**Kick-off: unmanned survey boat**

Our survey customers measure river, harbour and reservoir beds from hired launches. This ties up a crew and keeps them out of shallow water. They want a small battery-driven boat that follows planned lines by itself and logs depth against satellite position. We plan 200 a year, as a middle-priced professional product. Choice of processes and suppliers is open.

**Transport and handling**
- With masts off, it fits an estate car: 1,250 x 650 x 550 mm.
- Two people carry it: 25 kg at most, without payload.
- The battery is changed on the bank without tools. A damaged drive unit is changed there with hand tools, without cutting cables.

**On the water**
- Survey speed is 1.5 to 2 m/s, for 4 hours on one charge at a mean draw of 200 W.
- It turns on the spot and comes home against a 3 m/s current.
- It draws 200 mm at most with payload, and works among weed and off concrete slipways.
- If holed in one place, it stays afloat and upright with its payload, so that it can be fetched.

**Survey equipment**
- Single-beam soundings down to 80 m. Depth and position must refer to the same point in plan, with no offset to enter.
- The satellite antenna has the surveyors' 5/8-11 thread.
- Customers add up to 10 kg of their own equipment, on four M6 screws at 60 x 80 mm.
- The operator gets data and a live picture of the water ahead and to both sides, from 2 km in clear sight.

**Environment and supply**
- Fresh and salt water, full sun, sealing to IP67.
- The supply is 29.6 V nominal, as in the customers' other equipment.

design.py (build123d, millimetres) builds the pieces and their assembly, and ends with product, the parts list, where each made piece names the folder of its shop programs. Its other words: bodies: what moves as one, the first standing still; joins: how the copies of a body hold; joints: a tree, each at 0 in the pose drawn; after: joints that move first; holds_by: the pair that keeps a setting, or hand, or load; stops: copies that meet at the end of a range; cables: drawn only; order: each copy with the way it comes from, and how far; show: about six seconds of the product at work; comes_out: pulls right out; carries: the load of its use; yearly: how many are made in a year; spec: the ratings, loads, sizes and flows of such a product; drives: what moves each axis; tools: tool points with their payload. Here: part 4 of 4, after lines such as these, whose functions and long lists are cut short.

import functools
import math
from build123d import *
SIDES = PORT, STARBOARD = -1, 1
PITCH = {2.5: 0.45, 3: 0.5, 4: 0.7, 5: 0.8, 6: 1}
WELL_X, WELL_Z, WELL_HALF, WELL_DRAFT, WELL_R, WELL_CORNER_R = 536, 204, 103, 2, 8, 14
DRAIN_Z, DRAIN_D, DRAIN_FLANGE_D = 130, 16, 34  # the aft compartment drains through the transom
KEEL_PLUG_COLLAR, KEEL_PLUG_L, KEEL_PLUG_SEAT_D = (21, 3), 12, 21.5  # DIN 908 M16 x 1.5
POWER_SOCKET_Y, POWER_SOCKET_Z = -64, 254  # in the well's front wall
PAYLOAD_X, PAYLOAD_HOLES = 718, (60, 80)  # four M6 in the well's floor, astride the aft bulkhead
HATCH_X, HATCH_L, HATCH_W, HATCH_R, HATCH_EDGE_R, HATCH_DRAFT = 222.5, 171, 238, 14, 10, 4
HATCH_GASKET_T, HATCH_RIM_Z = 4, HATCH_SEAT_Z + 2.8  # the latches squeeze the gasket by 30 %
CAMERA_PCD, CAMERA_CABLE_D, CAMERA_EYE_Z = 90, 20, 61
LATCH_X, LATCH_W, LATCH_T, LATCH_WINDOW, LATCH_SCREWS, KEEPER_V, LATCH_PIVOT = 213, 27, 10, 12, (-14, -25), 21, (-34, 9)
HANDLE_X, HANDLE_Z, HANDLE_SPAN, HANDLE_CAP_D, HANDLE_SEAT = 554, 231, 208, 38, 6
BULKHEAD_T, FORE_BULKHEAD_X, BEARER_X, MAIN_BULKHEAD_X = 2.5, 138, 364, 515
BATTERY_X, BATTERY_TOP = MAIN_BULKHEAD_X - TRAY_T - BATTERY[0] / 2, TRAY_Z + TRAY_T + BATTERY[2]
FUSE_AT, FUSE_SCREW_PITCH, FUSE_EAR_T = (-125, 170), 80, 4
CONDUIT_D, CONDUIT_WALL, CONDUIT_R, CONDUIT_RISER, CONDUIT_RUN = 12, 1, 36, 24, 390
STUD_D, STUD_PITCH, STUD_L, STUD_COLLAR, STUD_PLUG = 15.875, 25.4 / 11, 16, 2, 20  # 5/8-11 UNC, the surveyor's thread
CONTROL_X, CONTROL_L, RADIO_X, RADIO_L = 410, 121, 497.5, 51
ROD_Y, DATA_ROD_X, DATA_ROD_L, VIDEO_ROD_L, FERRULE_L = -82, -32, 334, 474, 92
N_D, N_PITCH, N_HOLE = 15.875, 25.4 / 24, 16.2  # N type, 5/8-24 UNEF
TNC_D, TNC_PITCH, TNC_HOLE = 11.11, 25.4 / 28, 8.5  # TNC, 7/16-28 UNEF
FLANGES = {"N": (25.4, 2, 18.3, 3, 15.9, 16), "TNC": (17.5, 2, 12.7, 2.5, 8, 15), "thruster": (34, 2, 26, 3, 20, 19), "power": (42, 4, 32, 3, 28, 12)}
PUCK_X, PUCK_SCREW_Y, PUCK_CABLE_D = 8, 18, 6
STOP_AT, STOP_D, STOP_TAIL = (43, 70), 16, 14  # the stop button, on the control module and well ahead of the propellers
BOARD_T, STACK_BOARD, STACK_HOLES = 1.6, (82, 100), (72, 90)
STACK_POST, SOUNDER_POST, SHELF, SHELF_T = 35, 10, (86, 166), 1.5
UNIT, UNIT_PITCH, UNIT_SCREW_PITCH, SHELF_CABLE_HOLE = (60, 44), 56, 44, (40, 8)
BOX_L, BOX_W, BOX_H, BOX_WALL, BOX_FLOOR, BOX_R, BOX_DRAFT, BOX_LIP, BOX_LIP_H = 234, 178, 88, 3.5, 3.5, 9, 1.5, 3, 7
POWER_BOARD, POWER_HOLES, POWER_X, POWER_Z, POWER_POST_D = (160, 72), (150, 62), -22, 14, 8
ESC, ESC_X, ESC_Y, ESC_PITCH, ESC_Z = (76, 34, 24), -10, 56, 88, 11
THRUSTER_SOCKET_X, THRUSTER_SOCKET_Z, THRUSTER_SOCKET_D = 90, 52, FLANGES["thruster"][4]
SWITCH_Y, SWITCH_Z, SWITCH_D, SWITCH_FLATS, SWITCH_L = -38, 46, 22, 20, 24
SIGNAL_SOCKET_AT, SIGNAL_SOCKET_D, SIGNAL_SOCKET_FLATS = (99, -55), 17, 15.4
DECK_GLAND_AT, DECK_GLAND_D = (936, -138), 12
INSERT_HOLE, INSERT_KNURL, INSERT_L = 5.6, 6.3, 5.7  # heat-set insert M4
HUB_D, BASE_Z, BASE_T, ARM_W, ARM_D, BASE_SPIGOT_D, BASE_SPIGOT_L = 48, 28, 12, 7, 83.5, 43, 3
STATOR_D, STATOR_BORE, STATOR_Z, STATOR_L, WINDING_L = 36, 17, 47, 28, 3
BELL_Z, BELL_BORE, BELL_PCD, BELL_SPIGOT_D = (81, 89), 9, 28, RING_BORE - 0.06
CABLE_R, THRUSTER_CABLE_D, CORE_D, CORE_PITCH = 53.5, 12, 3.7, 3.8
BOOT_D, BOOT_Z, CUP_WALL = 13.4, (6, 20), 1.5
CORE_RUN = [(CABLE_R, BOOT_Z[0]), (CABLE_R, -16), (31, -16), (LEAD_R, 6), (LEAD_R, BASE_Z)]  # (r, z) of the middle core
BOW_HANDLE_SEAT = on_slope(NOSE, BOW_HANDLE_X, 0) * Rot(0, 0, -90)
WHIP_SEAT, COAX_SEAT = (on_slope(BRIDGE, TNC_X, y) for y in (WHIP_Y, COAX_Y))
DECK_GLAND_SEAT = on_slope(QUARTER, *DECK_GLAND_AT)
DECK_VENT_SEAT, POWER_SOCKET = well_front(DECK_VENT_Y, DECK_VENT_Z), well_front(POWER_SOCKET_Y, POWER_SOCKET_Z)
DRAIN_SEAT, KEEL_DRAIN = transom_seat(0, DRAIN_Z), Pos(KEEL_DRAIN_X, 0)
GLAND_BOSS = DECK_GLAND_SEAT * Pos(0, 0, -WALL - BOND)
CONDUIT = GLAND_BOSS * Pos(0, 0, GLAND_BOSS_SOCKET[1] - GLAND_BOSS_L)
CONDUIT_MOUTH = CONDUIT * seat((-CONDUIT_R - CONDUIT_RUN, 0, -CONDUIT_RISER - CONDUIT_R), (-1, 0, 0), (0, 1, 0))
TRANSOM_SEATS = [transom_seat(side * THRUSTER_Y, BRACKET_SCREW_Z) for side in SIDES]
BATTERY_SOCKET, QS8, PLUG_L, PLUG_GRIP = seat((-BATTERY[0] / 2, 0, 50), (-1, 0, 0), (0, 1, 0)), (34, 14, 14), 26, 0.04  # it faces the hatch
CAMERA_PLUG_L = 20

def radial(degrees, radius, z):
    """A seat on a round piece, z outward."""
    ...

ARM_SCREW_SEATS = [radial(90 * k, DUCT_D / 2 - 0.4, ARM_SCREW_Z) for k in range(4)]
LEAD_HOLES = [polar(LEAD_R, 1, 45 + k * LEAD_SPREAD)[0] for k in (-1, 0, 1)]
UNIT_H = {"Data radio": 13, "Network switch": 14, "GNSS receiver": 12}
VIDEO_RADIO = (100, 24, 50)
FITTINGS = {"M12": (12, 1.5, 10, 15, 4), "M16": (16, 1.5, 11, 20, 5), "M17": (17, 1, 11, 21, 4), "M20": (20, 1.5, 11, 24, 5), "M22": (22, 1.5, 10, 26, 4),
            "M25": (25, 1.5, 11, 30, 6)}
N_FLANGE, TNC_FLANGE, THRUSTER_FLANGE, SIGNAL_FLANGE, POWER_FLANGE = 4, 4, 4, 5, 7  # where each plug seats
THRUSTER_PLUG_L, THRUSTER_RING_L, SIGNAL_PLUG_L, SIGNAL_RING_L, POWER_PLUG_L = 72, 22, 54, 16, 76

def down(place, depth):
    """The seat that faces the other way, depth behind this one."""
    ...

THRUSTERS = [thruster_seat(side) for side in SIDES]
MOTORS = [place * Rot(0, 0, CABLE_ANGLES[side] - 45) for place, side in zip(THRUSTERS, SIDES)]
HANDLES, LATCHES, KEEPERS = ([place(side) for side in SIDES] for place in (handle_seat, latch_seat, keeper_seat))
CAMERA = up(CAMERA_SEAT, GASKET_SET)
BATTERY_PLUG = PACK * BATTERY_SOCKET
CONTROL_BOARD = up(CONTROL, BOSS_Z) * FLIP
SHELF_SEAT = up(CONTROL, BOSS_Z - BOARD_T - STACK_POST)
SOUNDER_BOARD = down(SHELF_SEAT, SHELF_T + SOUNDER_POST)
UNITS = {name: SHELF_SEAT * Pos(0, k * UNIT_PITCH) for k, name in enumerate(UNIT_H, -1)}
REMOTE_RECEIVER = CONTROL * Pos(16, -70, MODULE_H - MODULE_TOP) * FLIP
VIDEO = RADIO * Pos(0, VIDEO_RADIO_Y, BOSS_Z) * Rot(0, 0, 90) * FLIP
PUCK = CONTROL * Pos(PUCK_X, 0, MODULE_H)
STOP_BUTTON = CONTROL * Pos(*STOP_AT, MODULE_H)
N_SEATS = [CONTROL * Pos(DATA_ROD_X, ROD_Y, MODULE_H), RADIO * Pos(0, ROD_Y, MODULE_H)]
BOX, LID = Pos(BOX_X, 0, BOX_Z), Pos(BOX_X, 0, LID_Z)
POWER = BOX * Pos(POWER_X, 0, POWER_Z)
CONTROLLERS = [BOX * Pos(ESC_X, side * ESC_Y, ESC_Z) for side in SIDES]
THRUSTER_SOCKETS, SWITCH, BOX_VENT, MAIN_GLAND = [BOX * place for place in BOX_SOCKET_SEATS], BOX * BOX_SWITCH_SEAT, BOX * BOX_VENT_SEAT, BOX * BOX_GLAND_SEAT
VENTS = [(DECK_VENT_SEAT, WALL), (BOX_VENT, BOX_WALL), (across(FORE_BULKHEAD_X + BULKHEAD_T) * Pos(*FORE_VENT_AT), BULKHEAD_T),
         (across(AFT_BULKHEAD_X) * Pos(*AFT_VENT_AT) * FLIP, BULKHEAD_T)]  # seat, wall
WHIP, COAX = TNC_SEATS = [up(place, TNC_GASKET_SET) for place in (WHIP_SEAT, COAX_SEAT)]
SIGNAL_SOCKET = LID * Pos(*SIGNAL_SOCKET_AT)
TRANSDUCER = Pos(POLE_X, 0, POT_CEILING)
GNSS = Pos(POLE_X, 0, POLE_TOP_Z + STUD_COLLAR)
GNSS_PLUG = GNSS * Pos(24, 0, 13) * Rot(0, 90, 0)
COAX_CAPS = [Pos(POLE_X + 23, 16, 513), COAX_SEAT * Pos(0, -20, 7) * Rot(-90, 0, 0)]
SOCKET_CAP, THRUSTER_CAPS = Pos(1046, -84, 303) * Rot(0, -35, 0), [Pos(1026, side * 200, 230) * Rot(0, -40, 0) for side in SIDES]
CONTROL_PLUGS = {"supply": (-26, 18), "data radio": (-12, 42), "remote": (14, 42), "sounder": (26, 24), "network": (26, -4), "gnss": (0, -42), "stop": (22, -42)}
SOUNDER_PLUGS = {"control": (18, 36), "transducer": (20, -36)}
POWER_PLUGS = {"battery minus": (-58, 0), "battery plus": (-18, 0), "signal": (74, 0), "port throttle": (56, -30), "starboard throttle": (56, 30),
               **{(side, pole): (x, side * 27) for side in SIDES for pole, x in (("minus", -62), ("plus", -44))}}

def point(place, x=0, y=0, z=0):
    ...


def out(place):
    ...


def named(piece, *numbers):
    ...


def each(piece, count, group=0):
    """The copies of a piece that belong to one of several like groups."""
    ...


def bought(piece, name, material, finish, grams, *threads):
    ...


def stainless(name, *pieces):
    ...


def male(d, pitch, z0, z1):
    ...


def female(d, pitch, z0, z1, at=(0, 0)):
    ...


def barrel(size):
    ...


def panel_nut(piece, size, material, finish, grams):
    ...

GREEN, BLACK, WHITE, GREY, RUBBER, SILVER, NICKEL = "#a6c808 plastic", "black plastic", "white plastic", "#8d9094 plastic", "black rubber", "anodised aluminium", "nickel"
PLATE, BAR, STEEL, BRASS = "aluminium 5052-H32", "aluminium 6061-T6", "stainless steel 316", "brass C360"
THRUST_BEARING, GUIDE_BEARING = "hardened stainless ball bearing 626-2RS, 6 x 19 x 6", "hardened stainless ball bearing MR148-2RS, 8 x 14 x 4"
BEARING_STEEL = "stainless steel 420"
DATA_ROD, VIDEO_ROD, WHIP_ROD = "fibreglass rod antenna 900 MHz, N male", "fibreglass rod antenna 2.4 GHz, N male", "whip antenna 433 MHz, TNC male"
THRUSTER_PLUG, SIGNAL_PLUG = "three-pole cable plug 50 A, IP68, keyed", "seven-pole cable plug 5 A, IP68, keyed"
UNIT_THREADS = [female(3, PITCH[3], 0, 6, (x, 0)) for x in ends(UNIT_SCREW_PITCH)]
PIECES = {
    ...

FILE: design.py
    **bought("GNSS antenna", "multi-band GNSS survey antenna, TNC, 5/8-11 mount", "ASA", WHITE, 380, female(STUD_D, STUD_PITCH, 0, STUD_L + 2),
             {"male": True, "d": TNC_D, "pitch": TNC_PITCH, "from": [24, 0, 13], "to": [34, 0, 13]}),
    **bought("Heading antenna", "GNSS puck antenna, screw mount, with O-ring", "ASA", WHITE, 90, *(female(3, PITCH[3], 0, 7, (0, s * PUCK_SCREW_Y)) for s in SIDES)),
    **bought("Data antenna", DATA_ROD, "PBT-GF30", GREY, 80), **bought("Data antenna ferrule", DATA_ROD, BRASS, NICKEL, 75, female(N_D, N_PITCH, 0, 12)),
    **bought("Video antenna", VIDEO_ROD, "PBT-GF30", GREY, 110), **bought("Video antenna ferrule", VIDEO_ROD, BRASS, NICKEL, 75, female(N_D, N_PITCH, 0, 12)),
    **bought("Whip antenna", WHIP_ROD, "TPU", "#55585b plastic", 22), **bought("Whip antenna ferrule", WHIP_ROD, BRASS, NICKEL, 13, female(TNC_D, TNC_PITCH, 0, 10)),
    **bought("Coax plug", "TNC crimp plug", BRASS, NICKEL, 14, female(TNC_D, TNC_PITCH, 0, 10)),
    **bought("Angled coax plug", "TNC right-angle crimp plug", BRASS, "black nickel", 16, female(TNC_D, TNC_PITCH, 0, 10)),
    **bought("Coax dust cap", "TNC dust cap on a lanyard", BRASS, NICKEL, 5),
    **bought("N socket", "N socket with square flange and gasket", BRASS, NICKEL, 32, male(N_D, N_PITCH, N_FLANGE, N_FLANGE + 11)),
    **bought("TNC socket", "TNC socket with square flange", BRASS, NICKEL, 14, male(TNC_D, TNC_PITCH, TNC_FLANGE, TNC_FLANGE + 9)),
    **bought("TNC gasket", "flat rubber gasket 17.5 x 17.5 x 0.8 for a TNC flange", "rubber EPDM", RUBBER, 0.2),
    **bought("Data radio", "data radio 900 MHz, 12 V 3 W", BAR, "red anodised aluminium", 45, *UNIT_THREADS),
    **bought("Network switch", "five-port network switch with serial server and 12 V feed, 1.5 W", BAR, "black anodised aluminium", 45, *UNIT_THREADS),
    **bought("GNSS receiver", "dual-antenna RTK GNSS receiver, 12 V 1.5 W", BAR, SILVER, 45, *UNIT_THREADS),
    **bought("Remote-control receiver", "remote-control receiver 433 MHz, S.BUS, 5 V 0.5 W", "ABS", BLACK, 16),
    **bought("Video radio", "video radio 2.4 GHz, 12 V 6 W", BAR, "black anodised aluminium", 150),
    **bought("Thruster socket", "three-pole flanged panel socket 50 A, IP68, with gasket", "PA6", BLACK, 22, male(22, 1, THRUSTER_FLANGE, THRUSTER_FLANGE + 10)),
    **bought("Thruster plug", THRUSTER_PLUG, "PA6", "#0e2c44 plastic", 40, female(22, 1, 0, 11)), **bought("Thruster plug ring", THRUSTER_PLUG, "PA6", "#1f9488 plastic", 6),
    **bought("Thruster socket cap", "sealing cap on a lanyard, for the thruster socket", "PA6", BLACK, 5),
    **bought("Signal socket", "seven-pole panel socket 5 A, IP68, with O-ring", "PA6", BLACK, 12, barrel("M17"), male(18, 1, SIGNAL_FLANGE, SIGNAL_FLANGE + 9)),
    **bought("Signal plug", SIGNAL_PLUG, "PA6", BLACK, 18, female(18, 1, 0, 11)), **bought("Signal plug ring", SIGNAL_PLUG, "PA6", "#5a6cc0 plastic", 4),
    **bought("Signal socket cap", "sealing cap on a lanyard, for the signal socket", "PA6", "#5a6cc0 plastic", 3),
    **bought("Deck gland", "low cable gland M12 x 1.5 with O-ring, IP68", BRASS, NICKEL, 12, barrel("M12")),
    **bought("Main gland", "cable gland M25 x 1.5 with a two-hole seal, IP68", "PA6", BLACK, 20, barrel("M25")),
    **bought("Vent", "membrane vent M12 x 1.5 with O-ring, IP68", "PA6", BLACK, 3, barrel("M12")),
    **bought("Drain plug", "drain plug M16 x 1.5 with O-ring", "PA6", BLACK, 7, barrel("M16")),
    **bought("Keel drain plug", "screw plug M16 x 1.5 with collar, hexagon socket and O-ring, to DIN 908", "PA6", BLACK, 4, male(DRAIN_D, 1.5, 0, -KEEL_PLUG_L)),
    **bought("Drain socket", "flanged drain socket M16 x 1.5, for bonding", "ABS", BLACK, 4, female(DRAIN_D, 1.5, 0, 10)),
    **bought("Stop button", "latching stop button M16 x 1.5, turned to release, with normally closed contact and O-ring, IP67", "PA6", "#c01818 plastic", 18, barrel("M16")),
    **panel_nut("Stop button nut", "M16", "PA6", BLACK, 2),
    **panel_nut("Panel nut M12", "M12", "PA6", BLACK, 1), **panel_nut("Transducer nut", "M20", "PA6", BLACK, 2),
    **panel_nut("Main gland nut", "M25", "PA6", BLACK, 3), **panel_nut("Main switch nut", "M22", "PA6", BLACK, 2), **panel_nut("Signal socket nut", "M17", "PA6", BLACK, 1),
    **bought("Shelf standoff", "male-female hexagon standoff M3 x 35 + 6", BRASS, NICKEL, 7, male(3, PITCH[3], 0, -6), female(3, PITCH[3], STACK_POST, STACK_POST - 7)),
    **bought("Sounder standoff", "male-female hexagon standoff M3 x 10 + 6", BRASS, NICKEL, 2, male(3, PITCH[3], 0, -6), female(3, PITCH[3], SOUNDER_POST, SOUNDER_POST - 7)),
    "Transducer seal": {"bought": "ORING 30x3", "material": "rubber EPDM", "finish": RUBBER},
    **bought("Duct insert", f"heat-set insert M4 x {INSERT_L}, knurl {INSERT_KNURL} for a {INSERT_HOLE} hole", BRASS, "brass", 0.55, female(4, PITCH[4], 0, -INSERT_L)),
    **bought("Thrust bearing outer ring", THRUST_BEARING, BEARING_STEEL, "stainless steel", 6), **bought("Thrust bearing inner ring", THRUST_BEARING, BEARING_STEEL, "stainless steel", 2),
    **bought("Bearing outer ring", GUIDE_BEARING, BEARING_STEEL, "stainless steel", 1.3), **bought("Bearing inner ring", GUIDE_BEARING, BEARING_STEEL, "stainless steel", 0.7),
    **bought("Bearing circlip", "bore circlip DIN 472 19 x 1, groove 20 x 1.1", "stainless spring steel 301", "stainless steel", 0.8),
    **bought("Cable grommet", "rubber boot for a three-core cable's end, potted", "rubber EPDM", RUBBER, 2),
    **bought("Box seal", "bonded sealing washer M4, 4.5 x 7 x 1, EPDM lip", STEEL, "stainless steel", 0.2),
    **bought("Conduit bush", "push-in end bush for a tube of 10 bore", "PA6", BLACK, 0.4),
    **bought("Bracket shim", "nylon washer 5.3 x 15 x 1.2", "PA6", BLACK, 0.2),
    **bought("Gasket spacer", "spacer ring 4.3 x 8 x 2", STEEL, "stainless steel", 0.6),
    # Screws that have neither thread lock nor a lock nut come with a nylon locking patch: a liquid lock would craze the shells
    # Thread lock also seals the sockets' screws; barrier paste goes between all stainless steel and aluminium that get wet
    **stainless("ISO7380 M2.5x8", "TNC screw"), **stainless("ISO4032 M2.5", "TNC nut"), **stainless("ISO2338 3x5", "Seam pin"),
    **stainless("ISO7380 M3x6", "Shelf screw, thread lock", "Sounder board screw", "Power board screw", "N socket screw, thread lock", "Thruster socket screw, thread lock"),
    **stainless("ISO7380 M3x8", "Heading antenna screw", "Video radio screw", "Controller screw"),
    **stainless("ISO7380 M3x12", "Anode screw, thread lock", "Power socket screw"),
    **stainless("ISO7380 M4x12", "Bulkhead screw", "Camera screw"), **stainless("ISO7380 M4x16", "Box screw"),
    **stainless("ISO7380 M4x20", "Latch screw", "Socket screw"), **stainless("ISO7380 M4x25", "Keeper screw"),
    **stainless("ISO7380 M5x12", "Transom screw"), **stainless("ISO7380 M5x16", "Roof screw"),
    **stainless("ISO7380 M6x12", "Payload screw"), **stainless("ISO7380 M6x20", "Handle screw"),
    **stainless("ISO10642 M3x10", "Arm screw, thread lock", "Hub screw, thread lock"), **stainless("ISO10642 M4x8", "Foot screw, thread lock"),
    **stainless("ISO10642 M4x12", "Lid screw"), **stainless("ISO10642 M4x40", "Module screw"),
    **stainless("ISO4762 M3x12", "Nose screw, thread lock"), **stainless("ISO4762 M5x10", "Pole clamp screw"), **stainless("ISO4026 M3x4", "Collar screw, thread lock"),
    **stainless("ISO7089 M4", "Keeper washer", "Camera washer"), **stainless("ISO7089 M6", "Handle washer", "Payload washer"),
    **stainless("ISO10511 M3", "Power socket nut"), **stainless("ISO10511 M4", "Keeper nut"),
}

PROPELLERS = ["Left-hand propeller-1", "Right-hand propeller-1"]
SIDE_NAMES = ["port", "starboard"]


def rotor(k):
    return [PROPELLERS[k], *each("Hub screw, thread lock", 3, k), *each("Anode screw, thread lock", 3, k),
            *(f"{piece}-{k + 1}" for piece in ("Thrust bearing inner ring", "Bearing inner ring", "Motor magnet ring", "Rotor bell", "Hub anode", "Propeller shaft",
                                               "Shaft collar", "Collar screw, thread lock"))]


def thruster_joins(k):
    pairs = [("Thrust bearing outer ring", "Stator base", "press"), ("Bearing outer ring", "Stator base", "press"), ("Bearing circlip", "Stator base", "snap"),
             ("Thrust bearing inner ring", "Propeller shaft", "press"), ("Bearing inner ring", "Propeller shaft", "press"), ("Propeller shaft", "Rotor bell", "press"),
             ("Cable grommet", "Nose cone", "press"), ("Motor stator", "Stator base", "glue"), ("Motor magnet ring", "Rotor bell", "glue"), ("Tunnel dam", "Thruster duct", "glue")]
    return [*([f"{piece}-{k + 1}", f"{base}-{k + 1}", how] for piece, base, how in pairs),
            *([insert, f"Thruster duct-{k + 1}", "press"] for insert in each("Duct insert", 4, k))]


DECK_NUTS, SOCKET_NUTS, FUSE_NUTS = (named("Blind nut M4", *range(*run)) for run in ((1, 9), (9, 13), (13, 15)))
MODULE_SPACERS, LID_SPACERS, BOX_SPACERS, CAMERA_SPACERS = (named("Gasket spacer", *range(*run)) for run in ((1, 9), (9, 17), (17, 21), (21, 24)))

# Methacrylate adhesive for the shells and all that is bonded into them, contact adhesive for the rail and the fender
# The transducer is bedded in polyurethane sealant
BONDED = {
    "Hull-1": ["Deck-1", "Rub rail-1", "Bow fender-1", "Fore bulkhead-1", "Battery bearer-1", "Main bulkhead-1", "Aft bulkhead-1", "Transducer well-1", "Drain socket-1",
               "Keel drain socket-1", *each("Blind nut M5", 8)],
    "Deck-1": ["Fore bulkhead-1", "Aft bulkhead-1", "Hatch coaming-1", "Hatch gasket-1", "Module gasket-1", "Module beam-1", "Pole plate-1", "Gland boss-1", *DECK_NUTS,
               "Stern buoyancy foam-1", *each("Blind nut M6", 10), *each("Latch block", 2)],
    "Transducer well-1": ["Sounder transducer-1"], "Gland boss-1": ["Signal conduit-1"], "Aft bulkhead-1": ["Signal conduit-1"],
    "Fore bulkhead-1": ["Bow buoyancy foam-1", "Battery tray-1"], "Main bulkhead-1": ["Battery tray-1", *FUSE_NUTS, *each("Side buoyancy foam", 2)],
    "Battery bearer-1": ["Battery tray-1"], "Pole plate-1": SOCKET_NUTS,
    "Pole-1": ["Pole stud-1"], "Data antenna ferrule-1": ["Data antenna-1"], "Video antenna ferrule-1": ["Video antenna-1"], "Whip antenna ferrule-1": ["Whip antenna-1"],
    "Control housing-1": ["Remote-control receiver-1"], "Drive box-1": ["Lid gasket-1"], "Fore hatch-1": ["Camera gasket-1"],
}

# ---------------------------------------------------------------- order of assembly
AFT, AHEAD, ABOVE, BELOW = [1, 0, 0], [-1, 0, 0], [0, 0, 1], [0, 0, -1]


def put(what, way=None, travel=40):
    step = {"put": [what] if isinstance(what, str) else what}
    return {**step, "from": way, "travel": travel} if way else step


def group(name, steps, way, travel):
    return [{"group": name, "steps": steps}, put(f"@{name}", way, travel)]


def inward(place):
    return out(down(place, 0))


def through_panel(body, nut, place):
    return [put(body, out(place), 30), put(nut, inward(place), 20)]


def thruster_steps(k):
    n, side = k + 1, SIDE_NAMES[k]
    front, rear = ([f"{bearing} {ring} ring-{n}" for ring in ("outer", "inner")] for bearing in ("Thrust bearing", "Bearing"))
    spinner = [put(f"Rotor bell-{n}"), put(f"Propeller shaft-{n}", AFT, 80), put(f"Motor magnet ring-{n}", AHEAD, 70)]
    motor = [put(f"Stator base-{n}"), put(front, AHEAD, 12), put(f"Bearing circlip-{n}", AHEAD, 10), put(rear, AFT, 10), put(f"Motor stator-{n}", AFT),
             *group(f"{side} rotor", spinner, AFT, 70), put(f"Shaft collar-{n}", AHEAD, 15),
             put(f"Collar screw, thread lock-{n}", out(MOTORS[k] * radial(0, 0, 0)), 8), put(PROPELLERS[k], AFT, 60),
             put(each("Hub screw, thread lock", 3, k), AFT, 15), put(f"Hub anode-{n}", AFT, 10), put(each("Anode screw, thread lock", 3, k), AFT, 15),
             put(f"Nose cone-{n}", AHEAD, 20), put(each("Nose screw, thread lock", 2, k), AHEAD), put(f"Cable grommet-{n}", AFT, 16)]
    unit_steps = [put(f"Thruster duct-{n}"), put(each("Duct insert", 4, k), ABOVE, 10), *group(f"{side} motor", motor, AHEAD, 100),
                  *(put(name, out(THRUSTERS[k] * arm), 15) for name, arm in zip(each("Arm screw, thread lock", 4, k), ARM_SCREW_SEATS)),
                  put(f"Tunnel dam-{n}", ABOVE, 30), put(f"Thruster bracket-{n}", ABOVE, 20), put(each("Foot screw, thread lock", 4, k), ABOVE, 15)]
    return [put(each("Bracket shim", 2, k), out(TRANSOM_SEATS[k]), 10), *group(f"{side} thruster", unit_steps, BELOW, 150),
            put(each("Transom screw", 2, k), out(TRANSOM_SEATS[k]), 20), put(f"Weed screen-{n}", BELOW, 100), put(each("Roof screw", 2, k), BELOW, 20)]


def handle_steps(k, grip, place):
    return [put(each("Blind nut M6", 2, k), inward(place), 15), put(grip, out(place), 20), put(each("Handle washer", 2, k), out(place), 15),
            put(each("Handle screw", 2, k), out(place), 30)]


def vent_steps(k):
    return through_panel(f"Vent-{k + 1}", f"Panel nut M12-{k + 1}", VENTS[k][0])


def flange_steps(socket, screw, place, k=0, nut=None):
    return [put(f"{socket}-{k + 1}", out(place), 30), put(each(screw, 4, k), out(place), 15), *([put(each(nut, 4, k), inward(place), 10)] if nut else [])]


HULL_STEPS = [
    put("Hull-1"), put("Transducer well-1", ABOVE), *group("transducer", [put("Sounder transducer-1"), put("Transducer seal-1", ABOVE, 30)], BELOW, 70),
    put("Transducer nut-1", ABOVE, 30), put("Drain socket-1", inward(DRAIN_SEAT), 20), put("Drain plug-1", out(DRAIN_SEAT), 20),
    put("Keel drain socket-1", ABOVE, 20), put("Keel drain plug-1", BELOW, 20),
    put(each("Blind nut M5", 4), ABOVE, 20), put(each("Blind nut M5", 4, 1), inward(TRANSOM_SEATS[0]), 20), put(each("Seam pin", 2), ABOVE, 10),
    *group("fore bulkhead", [put("Fore bulkhead-1"), *vent_steps(2)], ABOVE, 180), put("Battery bearer-1", ABOVE, 180),
    *group("bulkhead", [put("Main bulkhead-1"), put(FUSE_NUTS, AFT, 10), put("Main fuse-1", AHEAD), put(each("Bulkhead screw", 2), AHEAD)], ABOVE, 180),
    put("Battery tray-1", ABOVE, 260), put(["Bow buoyancy foam-1", *each("Side buoyancy foam", 2)], ABOVE, 220),
]
AFT_BULKHEAD_STEPS = [
    put("Aft bulkhead-1"), *vent_steps(3), put("Signal conduit-1", inward(CONDUIT_MOUTH), 230), put("Gland boss-1", out(GLAND_BOSS), 20), put("Conduit bush-1", out(CONDUIT_MOUTH), 15),
]

DECK_STEPS = [
    put("Deck-1"), put(["Pole plate-1", "Module beam-1", *DECK_NUTS, *named("Blind nut M6", 7, 8, 9, 10)], BELOW, 30), put(SOCKET_NUTS, BELOW, 30),
    *(step for k in (0, 1) for step in handle_steps(k, f"Side handle-{k + 1}", HANDLES[k])),
    *handle_steps(2, "Bow handle-1", BOW_HANDLE_SEAT),
    *(step for k, place in enumerate(LATCHES) for step in (
        put(f"Latch block-{k + 1}", inward(place), 15), put([f"Latch bracket-{k + 1}", f"Latch handle-{k + 1}"], out(place)), put(each("Latch screw", 2, k), out(place)))),
    put(each("TNC gasket", 2), out(WHIP), 10), *(step for k, place in enumerate(TNC_SEATS) for step in flange_steps("TNC socket", "TNC screw", place, k, "TNC nut")),
    *flange_steps("Power socket", "Power socket screw", POWER_SOCKET, nut="Power socket nut"), *vent_steps(0),
    *group("aft bulkhead", AFT_BULKHEAD_STEPS, BELOW, 150), put("Deck gland-1", out(DECK_GLAND_SEAT), 20), put("Stern buoyancy foam-1", BELOW, 40),
    put("Pole socket-1", ABOVE), put(each("Socket screw", 4), ABOVE), put(each("Payload washer", 4), ABOVE, 10), put(each("Payload screw", 4), ABOVE, 20),
    put("Hatch coaming-1", ABOVE), put(["Hatch gasket-1", "Module gasket-1"], ABOVE), put(MODULE_SPACERS + BOX_SPACERS, ABOVE, 10),
]
BOX_STEPS = [
    put("Drive box-1"), put(["Power board-1", *each("Speed controller", 2)], ABOVE, 100), put([*each("Power board screw", 5), *each("Controller screw", 4)], ABOVE, 20),
    put(["Main switch-1", "Main switch knob-1"], inward(SWITCH), 35), put("Main switch nut-1", out(SWITCH), 30),
    *vent_steps(1), *through_panel("Main gland-1", "Main gland nut-1", MAIN_GLAND),
    *(step for k, place in enumerate(THRUSTER_SOCKETS) for step in flange_steps("Thruster socket", "Thruster socket screw, thread lock", place, k)),
    put("Lid gasket-1", ABOVE, 10), put(LID_SPACERS, ABOVE, 10),
]
CONTROL_STEPS = [
    put("Control housing-1"), *flange_steps("N socket", "N socket screw, thread lock", N_SEATS[0]), put("Heading antenna-1", ABOVE), put(each("Heading antenna screw", 2), BELOW),
    *through_panel("Stop button-1", "Stop button nut-1", STOP_BUTTON),
    put("Remote-control receiver-1", BELOW), put("Control board-1", BELOW), put(each("Shelf standoff", 4), BELOW),
    *group("shelf", [put("Electronics shelf-1"), put([f"{name}-1" for name in UNITS], ABOVE), put(each("Shelf screw, thread lock", 6), BELOW, 10)], BELOW, 40),
    put(each("Sounder standoff", 4), BELOW), put("Sounder board-1", BELOW), put(each("Sounder board screw", 4), BELOW),
]
RADIO_STEPS = [put("Radio housing-1"), *flange_steps("N socket", "N socket screw, thread lock", N_SEATS[1], 1), put("Video radio-1", BELOW), put(each("Video radio screw", 2), BELOW, 60)]
CAMERA_PIECES = ["Camera base-1", "Camera infrared window-1", "Camera dome-1", "Camera turret-1", "Camera head-1"]
HATCH_STEPS = [
    put("Fore hatch-1"), put("Camera gasket-1", out(CAMERA), 10), put(CAMERA_SPACERS, out(CAMERA), 10), put(CAMERA_PIECES, out(CAMERA)),
    put(each("Camera washer", 3), inward(CAMERA), 10), put(each("Camera screw", 3), inward(CAMERA), 20), put("Camera plug-1", inward(CAMERA), 30),
    *(put(f"{piece}-{k + 1}", way(place), 30) for k, place in enumerate(KEEPERS)
      for piece, way in (("Keeper seal", out), ("Latch keeper", out), ("Keeper screw", out), ("Keeper washer", inward), ("Keeper nut", inward))),
]
ORDER = [
    *HULL_STEPS, *group("deck", DECK_STEPS, ABOVE, 300), put("Bow fender-1", AHEAD, 60),
    {"put": ["Rub rail-1"], "in_place": "wound"},  # it is pushed onto the flanges a length at a time
    *thruster_steps(0), *thruster_steps(1),
    *group("drive box", BOX_STEPS, ABOVE, 130), put(each("Box seal", 4), ABOVE, 10), put(each("Box screw", 4), ABOVE, 25), put("Power plug-1", out(POWER_SOCKET), 20),
    *(put([f"Thruster plug-{k + 1}", *each("Thruster plug ring", 2, k)], out(place), 20) for k, place in enumerate(THRUSTER_SOCKETS)),
    *group("lid", [put("Drive box lid-1"), *through_panel("Signal socket-1", "Signal socket nut-1", SIGNAL_SOCKET)], ABOVE, 40), put(each("Lid screw", 8), ABOVE, 20),
    put(["Signal plug-1", *each("Signal plug ring", 2)], ABOVE, 20),
    *group("control module", CONTROL_STEPS, ABOVE, 80), *group("radio module", RADIO_STEPS, ABOVE, 80), put(each("Module screw", 8), ABOVE, 45),
    {"put": ["Battery-1"], "path": [[HATCH_X - BATTERY_X, 0, 0], [0, 0, 250]]},
    {"put": each("Battery strap", 2), "in_place": "threaded"}, {"put": ["Battery plug-1"], "path": [[-120, 0, 0], [0, 0, 220]]},
    *group("hatch", HATCH_STEPS, ABOVE, 60),
    *group("pole", [put("Pole-1"), put("Pole stud-1", ABOVE, 25), put("GNSS antenna-1", ABOVE, 25), put("Angled coax plug-1", AFT, 15)], ABOVE, 50),
    {"put": ["Pole clamp screw-1"], "path": [[15, 0, 0], [0, 0, 160]]}, put(["Whip antenna ferrule-1", "Whip antenna-1"], out(WHIP_SEAT), 15), put("Coax plug-1", out(COAX_SEAT), 15),
    put(["Data antenna ferrule-1", "Data antenna-1"], ABOVE, 15), put(["Video antenna ferrule-1", "Video antenna-1"], ABOVE, 15),
    put(["Coax dust cap-1", "Signal socket cap-1", *each("Thruster socket cap", 2)], AFT), put("Coax dust cap-2", ABOVE, 20),
]


# ---------------------------------------------------------------- cables
def lead(d, finish, *corners, bodies=()):
    """A cable along straight runs between corners, bent as widely as these allow. bodies names what carries its first points."""
    points = [Vector(*corner) for corner in corners]
    runs = [b - a for a, b in zip(points, points[1:])]
    turns = [0, *(math.tan(math.radians(a.get_angle(b)) / 2) for a, b in zip(runs, runs[1:])), 0]
    marks = [(points[0], runs[0].normalized())]
    for k in range(1, len(runs)):
        leg = turns[k] and turns[k] * min(12 * d, *(runs[i].length / (turns[i] + turns[i + 1]) for i in (k - 1, k)))
        marks += [(points[k] - runs[k - 1].normalized() * leg, runs[k - 1].normalized()), (points[k] + runs[k].normalized() * leg, runs[k].normalized())]
    marks.append((points[-1], runs[-1].normalized()))
    marks = [mark for mark, before in zip(marks, [None, *marks]) if not before or (mark[0] - before[0]).length > 0.5]
    carriers = [*bodies, *["frame"] * len(marks)]
    return {"d": d, "finish": finish, "through": [[body, list(at), list(way)] for body, (at, way) in zip(carriers, marks)]}


def plug(place, at, rise=0, along=0):
    """A point over a board's connector."""
    return point(place, at[0] + along, at[1], BOARD_T + rise)


def unit_top(name, x, y, rise=0):
    return point(UNITS[name], x, y, UNIT_H[name] + rise)


def service_loop(z, *corners):
    """The corners of a flat loop at the height z, from the control module's middle."""
    return [(CONTROL_X + x, y, z) for x, y in corners]


def unit_lead(key, name, *corners):
    """From the control board, round a loop, and down into a unit's top."""
    start = plug(CONTROL_BOARD, CONTROL_PLUGS[key])
    loop = service_loop(STACK_LOOP_Z, (start[0] - CONTROL_X, start[1]), *corners)
    return lead(3, GREY, start, *loop, (*loop[-1][:2], unit_top(name, 0, 0)[2]))


def antenna_lead(name, z, start, *corners):
    """From an antenna in the control housing's top, round a loop at the height z, and down into a unit's top."""
    loop = service_loop(z, (start[0] - CONTROL_X, start[1]), *corners)
    return lead(2, "copper", start, *loop, (*loop[-1][:2], unit_top(name, 0, 0)[2]))


def terminal(name):
    """Where a ring lug lies on a terminal of the power board."""
    return plug(POWER, POWER_PLUGS[name], TERMINAL_H)


def motor_core(place, k):
    """One of three cores, from the boot round the duct's lip to the winding."""
    (r0, _), (_, front), (knee, _), (r1, z1), _ = CORE_RUN
    step, along = k * CORE_PITCH, lambda r, z: point(place * Rot(0, 0, 45), r, 0, z)
    return lead(CORE_D, RUBBER, along(r0 + step, BOOT_Z[1]), along(r0 + step, front - step), along(knee - step / 2, front - step), along(r1 - step, z1 - step / 2),
                point(place, *LEAD_HOLES[k + 1], BASE_Z - 5), point(place, *LEAD_HOLES[k + 1], STATOR_Z - WINDING_L))


def thruster_leads(k):
    side, socket, esc = SIDES[k], THRUSTER_SOCKETS[k], CONTROLLERS[k]
    on_duct = lambda r, z: point(MOTORS[k] * Rot(0, 0, 45), r, 0, z)
    end, back, throttle = THRUSTER_FLANGE + THRUSTER_PLUG_L, -FLANGES["thruster"][5], POWER_PLUGS[f"{SIDE_NAMES[k]} throttle"]
    return [
        lead(THRUSTER_CABLE_D, RUBBER, point(socket, z=end), point(socket, z=end + 38), (1068, side * 226, 186), (1064, side * 212, 122), on_duct(CABLE_R, 168),
             on_duct(CABLE_R, BOOT_Z[1])),
        *(motor_core(MOTORS[k], n) for n in (-1, 0, 1)),
        *(lead(CORE_D, "blue rubber", point(esc, ESC[0] / 2, 0, 14 + rise), point(esc, 54 - rise, 0, 14 + rise), point(BOX, 62 - rise, side * 54, THRUSTER_SOCKET_Z + rise),
               point(socket, 0, -side * rise, back - 14), point(socket, 0, -side * rise, back)) for rise in (-4.4, 0, 4.4)),
        *(lead(BRANCH_D, colour, point(esc, -ESC[0] / 2, side * y, 14), point(BOX, POWER_X + POWER_PLUGS[side, pole][0], side * (ESC_Y + y), ESC_Z + 14), terminal((side, pole)))
          for colour, pole, y in ((RUBBER, "minus", 6), ("red rubber", "plus", -6))),
        lead(2, "white rubber", point(esc, 24, -side * 8, ESC[2]), point(esc, 24, -side * 8, ESC[2] + 12), plug(POWER, throttle, 31.4), plug(POWER, throttle)),
    ]


def handle_cord(place, span, lift):
    x = span / 2
    return lead(4, RUBBER, *(point(place, u, v, w) for u, v, w in ((4 - x, 14, 7), (-x - 4, 14 + lift, 12), (x - 8, 14 + lift, 12), (x - 8, 14, 7))))


# Supply rails:
#   29.6 V (33.6 V full), 61 A (95 A peak): battery -> 100 A fuse -> power socket -> main switch -> M6 terminals of the power board, on a twisted pair of 16 mm2;
#     the switch cuts the drives and all else, and the charger takes the power plug's place
#   29.6 V, 30 A each (47 A peak): power board -> 50 A fuse and 60 A transistor switch each -> two 60 A speed controllers, on 6 mm2 -> teal plugs -> thruster motors, on 3 x 4 mm2 up to the windings
#   12 V, 2 A: converter on the power board -> blue plug -> control board -> radios, GNSS receiver, sounder board, network switch -> camera, video radio
#   5 V and 3.3 V, 0.3 A: regulators on the control and sounder boards -> processors, inertial sensor, compass, remote-control receiver
# Signals: both throttles, battery voltage and box temperature go through the blue plug; the controllers stop when the throttle pulses do.
# Stop loop: 12 V from the blue plug -> plain copper on the control board -> stop button -> the plug's seventh pole -> power board, where it holds on
#   both transistor switches and lets the throttle pulses through
# Each lead that ends in a module hangs in a loop, so that the module lifts out far enough to be unplugged.
# The five leads between the control housing and its shelf are plugged with the shelf held 100 away, and fold into flat loops over the units.
# The lead of the drive box's lid lies in a loop under it, so that the lid lifts by 230 and is laid beside the box.
# The motors are sensorless and have no brakes; the camera's two motors and encoders are driven inside it, over its network lead.
MAIN_D, BRANCH_D, TERMINAL_H, LOOP_Z, STACK_LOOP_Z, LID_LOOP_Z = 8.5, 5.3, 8, 274, 345, 63
PAIR, FUSE_X, FUSE_END = MAIN_D / 2 + 0.15, MAIN_BULKHEAD_X - 19, 32.5
SOCKET_BACK, PLUG_END, STOP_BACK = -FLANGES["power"][5], POWER_FLANGE + POWER_PLUG_L, -FITTINGS["M16"][2] - STOP_TAIL


def from_battery(way, y):
    """A main lead leaves the battery's plug, and turns aft beside the tray."""
    start, turn = (Vector(point(BATTERY_PLUG, 0, way * PAIR, PLUG_L + reach)) for reach in (0, 28))
    return start, turn, (turn.X, y, turn.Z)


def to_drive_box(way):
    """A main lead from the power plug, past the payload, through the main gland."""
    return (point(POWER_SOCKET, 0, way * PAIR, PLUG_END), point(POWER_SOCKET, 0, way * PAIR, PLUG_END + 15), (690, -84, POWER_SOCKET_Z + way * PAIR),
            point(MAIN_GLAND, 0, -way * PAIR, 44))


CABLES = [
    lead(MAIN_D, "red rubber", *from_battery(1, FUSE_AT[0]), (440, FUSE_AT[0], FUSE_AT[1] - 60), (FUSE_X, FUSE_AT[0], FUSE_AT[1] - 60), (FUSE_X, FUSE_AT[0], FUSE_AT[1] - FUSE_END)),
    lead(MAIN_D, "red rubber", (FUSE_X, FUSE_AT[0], FUSE_AT[1] + FUSE_END), (FUSE_X, FUSE_AT[0], POWER_SOCKET_Z), (FUSE_X, POWER_SOCKET_Y + PAIR, POWER_SOCKET_Z),
         point(POWER_SOCKET, PAIR, 0, SOCKET_BACK)),
    lead(MAIN_D, RUBBER, *from_battery(-1, FUSE_AT[0]), (440, FUSE_AT[0], FUSE_AT[1] - 51), (FUSE_X - 13, FUSE_AT[0], FUSE_AT[1] - 51), (FUSE_X - 13, FUSE_AT[0], POWER_SOCKET_Z + 12),
         (FUSE_X - 13, POWER_SOCKET_Y - PAIR, POWER_SOCKET_Z + 12), point(POWER_SOCKET, -PAIR, 6, SOCKET_BACK)),
    lead(MAIN_D, "red rubber", *to_drive_box(1), point(MAIN_GLAND, 0, -PAIR, -60), point(SWITCH, -8, 0, -60), point(SWITCH, -8, 0, -BOX_WALL - SWITCH_L)),
    lead(MAIN_D, "red rubber", point(SWITCH, 8, 0, -BOX_WALL - SWITCH_L), point(SWITCH, 8, 0, -55), point(BOX, 5, 0, 42), terminal("battery plus")),
    lead(MAIN_D, RUBBER, *to_drive_box(-1), point(MAIN_GLAND, 0, PAIR, -38), terminal("battery minus")),
    *thruster_leads(0), *thruster_leads(1),
    lead(4, GREY, plug(POWER, POWER_PLUGS["signal"]), plug(POWER, POWER_PLUGS["signal"], LID_LOOP_Z - POWER_Z - BOARD_T),
         *(point(BOX, *at, LID_LOOP_Z) for at in ((20, 30), (-25, 30), (-25, SIGNAL_SOCKET_AT[1]), SIGNAL_SOCKET_AT)), point(SIGNAL_SOCKET, z=-17)),
    lead(6, RUBBER, point(SIGNAL_SOCKET, z=SIGNAL_FLANGE + SIGNAL_PLUG_L), point(SIGNAL_SOCKET, z=79), (966, -112, 374), point(DECK_GLAND_SEAT, z=30),
         point(CONDUIT, z=-CONDUIT_RISER), point(CONDUIT, z=-CONDUIT_RISER - CONDUIT_R), point(CONDUIT_MOUTH, z=50), (380, DECK_GLAND_AT[1], LOOP_Z), (340, -100, LOOP_Z),
         (340, -18, LOOP_Z), (345, -18, 338), plug(CONTROL_BOARD, CONTROL_PLUGS["supply"], 16)),
    lead(5, RUBBER, point(CAMERA, z=-CAMERA_PLUG_L), point(CAMERA, z=-70), (250, 100, LOOP_Z), (326, 100, LOOP_Z), (326, 0, LOOP_Z), (345, 0, 327),
         point(UNITS["Network switch"], -UNIT[0] / 2, 0, 6), bodies=["hatch"] * 2),
    lead(5, RUBBER, point(TRANSDUCER, z=24), point(TRANSDUCER, z=80), (524.5, 0, 160), (524.5, 30, 250), (470, 80, 256), (390, 80, 256), (390, 36, 256),
         plug(SOUNDER_BOARD, SOUNDER_PLUGS["transducer"], 46), plug(SOUNDER_BOARD, SOUNDER_PLUGS["transducer"])),
    lead(5, RUBBER, point(GNSS_PLUG, 0, 15, 14), point(GNSS_PLUG, 0, 22, 14), (664, 48, 558), (634, 76, 550), (530, 50, 554), (420, 66, 502), (356, 80, 470),
         point(COAX, z=56), point(COAX, z=TNC_FLANGE + 36)),
    lead(2, "copper", point(COAX, z=-15), point(COAX, z=-90), (358, 68, 283), (358, 68, 327), point(UNITS["GNSS receiver"], -UNIT[0] / 2, 12, 6)),
    lead(2, "copper", point(WHIP, z=-15), point(WHIP, z=-90), (368, -64, 283), point(REMOTE_RECEIVER, -56, -6, 6), point(REMOTE_RECEIVER, -22, -6, 6)),
    antenna_lead("GNSS receiver", 364, point(PUCK), (26, 30), (26, 86), (-26, 86), (-26, 70), (16, 70)),
    antenna_lead("Data radio", 352, point(N_SEATS[0], z=-16), (DATA_ROD_X, -98), (32, -98), (32, -84), (-23, -84), (-23, -70)),
    lead(2, "copper", point(N_SEATS[1], z=-16), point(N_SEATS[1], z=-50), point(VIDEO, -VIDEO_RADIO[0] / 2, 0, 33)),
    lead(4, "blue rubber", point(UNITS["Network switch"], UNIT[0] / 2, 0, 7), point(SHELF_SEAT, 47, 0, 7), (CONTROL_X + 47, 0, LOOP_Z), (CONTROL_X + 47, 84, LOOP_Z),
         (RADIO_X, 84, LOOP_Z), point(VIDEO, 74, 0, 33), point(VIDEO, VIDEO_RADIO[0] / 2, 0, 33)),
    unit_lead("data radio", "Data radio", (-12, -8), (7, -8), (7, -77), (-12, -77), (-12, -54)),
    unit_lead("network", "Network switch", (26, 30), (-28, 30), (-28, 8), (14, 8)),
    unit_lead("gnss", "GNSS receiver", (-26, 42), (-26, 84), (6, 84), (6, 58), (-14, 58)),
    lead(2, "red rubber", point(STOP_BUTTON, z=STOP_BACK), point(STOP_BUTTON, z=STOP_BACK - 9), plug(CONTROL_BOARD, CONTROL_PLUGS["stop"], 15.4),
         plug(CONTROL_BOARD, CONTROL_PLUGS["stop"])),
    *(lead(1.2, colour, *(plug(CONTROL_BOARD, CONTROL_PLUGS["remote"], rise, x) for rise in (0, 10)), *(point(REMOTE_RECEIVER, x - 2, 0, z) for z in (25, 12)))
      for colour, x in (("red rubber", -1.25), ("white rubber", 0), (RUBBER, 1.25))),
    lead(3, GREY, plug(CONTROL_BOARD, CONTROL_PLUGS["sounder"]), plug(CONTROL_BOARD, CONTROL_PLUGS["sounder"], 14), (CONTROL_X + 47, -26, 340), (CONTROL_X + 47, -30, 284),
         plug(SOUNDER_BOARD, SOUNDER_PLUGS["control"], 22), plug(SOUNDER_BOARD, SOUNDER_PLUGS["control"])),
    *(handle_cord(place, HANDLE_SPAN, 44) for place in HANDLES),
    lead(4, RUBBER, *(point(BOW_HANDLE_SEAT, *at) for at in ((-62, -8, 6), (-58, -16, 30), (0, -6, 30), (58, -16, 30), (62, -8, 6)))),
    lead(1, "steel", point(GNSS, 19, 12, 2), point(COAX_CAPS[0])), lead(1, "steel", point(COAX, 0, -6.3, 3), point(COAX_CAPS[1])),
    lead(2, RUBBER, point(SIGNAL_SOCKET, 0, -12, 2), point(SIGNAL_SOCKET, 4, -22, 3), point(SOCKET_CAP, z=4), point(SOCKET_CAP)),
    *(lead(2.5, RUBBER, point(socket, 13, 0, 2), (1040, side * 170, 258), (1064, side * 236, 246), point(cap_place, z=12), point(cap_place))
      for side, socket, cap_place in zip(SIDES, THRUSTER_SOCKETS, THRUSTER_CAPS)),
]

LATCH_JOINTS = [f"{side} latch" for side in SIDE_NAMES]
LATCH_SWING = 112.5  # until the handle lies on the deck's shoulder
product = {
    "name": "Unmanned survey surface boat",
    "yearly": 200,
    "pieces": PIECES,
    "bodies": {
        "frame": ["Hull-1"], "port rotor": rotor(0), "starboard rotor": rotor(1),
        "hatch": ["Fore hatch-1", "Camera gasket-1", "Camera plug-1", *CAMERA_PIECES[:3], *CAMERA_SPACERS, *each("Camera washer", 3), *each("Camera screw", 3),
                  *(name for piece in ("Keeper seal", "Latch keeper", "Keeper screw", "Keeper washer", "Keeper nut") for name in each(piece, 2))],
        "camera turret": ["Camera turret-1"], "camera head": ["Camera head-1"],
        "port latch": ["Latch handle-1"], "starboard latch": ["Latch handle-2"], "switch knob": ["Main switch knob-1"],
    },
    "joins": [*([piece, base, "glue"] for base, pieces in BONDED.items() for piece in pieces), *thruster_joins(0), *thruster_joins(1),
              ["Conduit bush-1", "Signal conduit-1", "press"], *([pin, "Hull-1", "press"] for pin in each("Seam pin", 2)),
              # These plugs hold by their sprung contacts and are pulled by hand
              ["Battery plug-1", "Battery-1", "press"], ["Camera plug-1", "Camera base-1", "press"],
              *([belt, "Battery-1", "tie"] for belt in each("Battery strap", 2)), *([belt, "Battery tray-1", "tie"] for belt in each("Battery strap", 2))],
    "joints": [
        *({"name": f"{side} propeller", "type": "hinge", "on": "frame", "moves": f"{side} rotor", "at": point(place, z=BELL_Z[0]), "axis": AFT}
          for side, place in zip(SIDE_NAMES, THRUSTERS)),
        *({"name": name, "type": "hinge", "on": "frame", "moves": name, "at": point(place, 0, *LATCH_PIVOT), "axis": list(place.x_axis.direction),
           "range": [0, LATCH_SWING], "holds_by": [f"Latch handle-{k}", f"Latch keeper-{k}"]} for k, (name, place) in enumerate(zip(LATCH_JOINTS, LATCHES), 1)),
        # The latches hold the hatch down; unlatched, it is lifted by hand and the camera is unplugged
        {"name": "hatch", "type": "slide", "on": "frame", "moves": "hatch", "at": [HATCH_X, 0, HATCH_RIM_Z], "axis": ABOVE, "range": [0, 60], "comes_out": True, "holds_by": "hand",
         "after": {name: LATCH_SWING for name in LATCH_JOINTS}},
        {"name": "camera pan", "type": "hinge", "on": "hatch", "moves": "camera turret", "at": point(CAMERA, z=20), "axis": out(CAMERA), "range": [-175, 175]},
        {"name": "camera tilt", "type": "hinge", "on": "camera turret", "moves": "camera head", "at": point(CAMERA, z=CAMERA_EYE_Z), "axis": [0, 1, 0], "range": [0, 90]},
        {"name": "main switch", "type": "hinge", "on": "frame", "moves": "switch knob", "at": point(SWITCH), "axis": out(SWITCH), "range": [0, 90],
         "holds_by": ["Main switch-1", "Main switch knob-1"]},
    ],
    "stops": [{"joint": name, "at": LATCH_SWING, "between": [f"Latch handle-{k}", "Deck-1"]} for k, name in enumerate(LATCH_JOINTS, 1)],
    "drives": [
        *({"joint": f"{side} propeller", "by": [f"Motor stator-{k}", f"Motor magnet ring-{k}"], "rated": 1.15, "peak": 1.8, "speed": 5800 * 6}
          for k, side in enumerate(SIDE_NAMES, 1)),
        {"joint": "camera pan", "by": ["Camera base-1", "Camera turret-1"], "rated": 0.05, "peak": 0.08, "speed": 60},
        {"joint": "camera tilt", "by": ["Camera turret-1", "Camera head-1"], "rated": 0.03, "peak": 0.05, "speed": 50},
    ],
    "tools": [{"on": "Deck-1", "at": [PAYLOAD_X, 0, WELL_Z], "payload_kg": 10}],
    "carries": [{"on": ["Deck-1"], "newtons": 100}],
    "cables": CABLES,
    "order": ORDER,
    "show": [
        {"move": {"port propeller": 1440, "starboard propeller": -1440, "camera pan": -80, "camera tilt": 15}, "seconds": 2, "steady": True},
        {"move": {"port propeller": 2880, "starboard propeller": -720, "camera pan": 120, "camera tilt": 70}, "seconds": 2, "steady": True},
        {"move": {"port propeller": 4320, "starboard propeller": -2160, "camera pan": 0, "camera tilt": 0}, "seconds": 2, "steady": True},
    ],
    "spec": {"grams": 19000, "volts": 29.6, "watts": 200, "run_hours": 4, "ip": 67, "use": "outdoor, wet"},
}
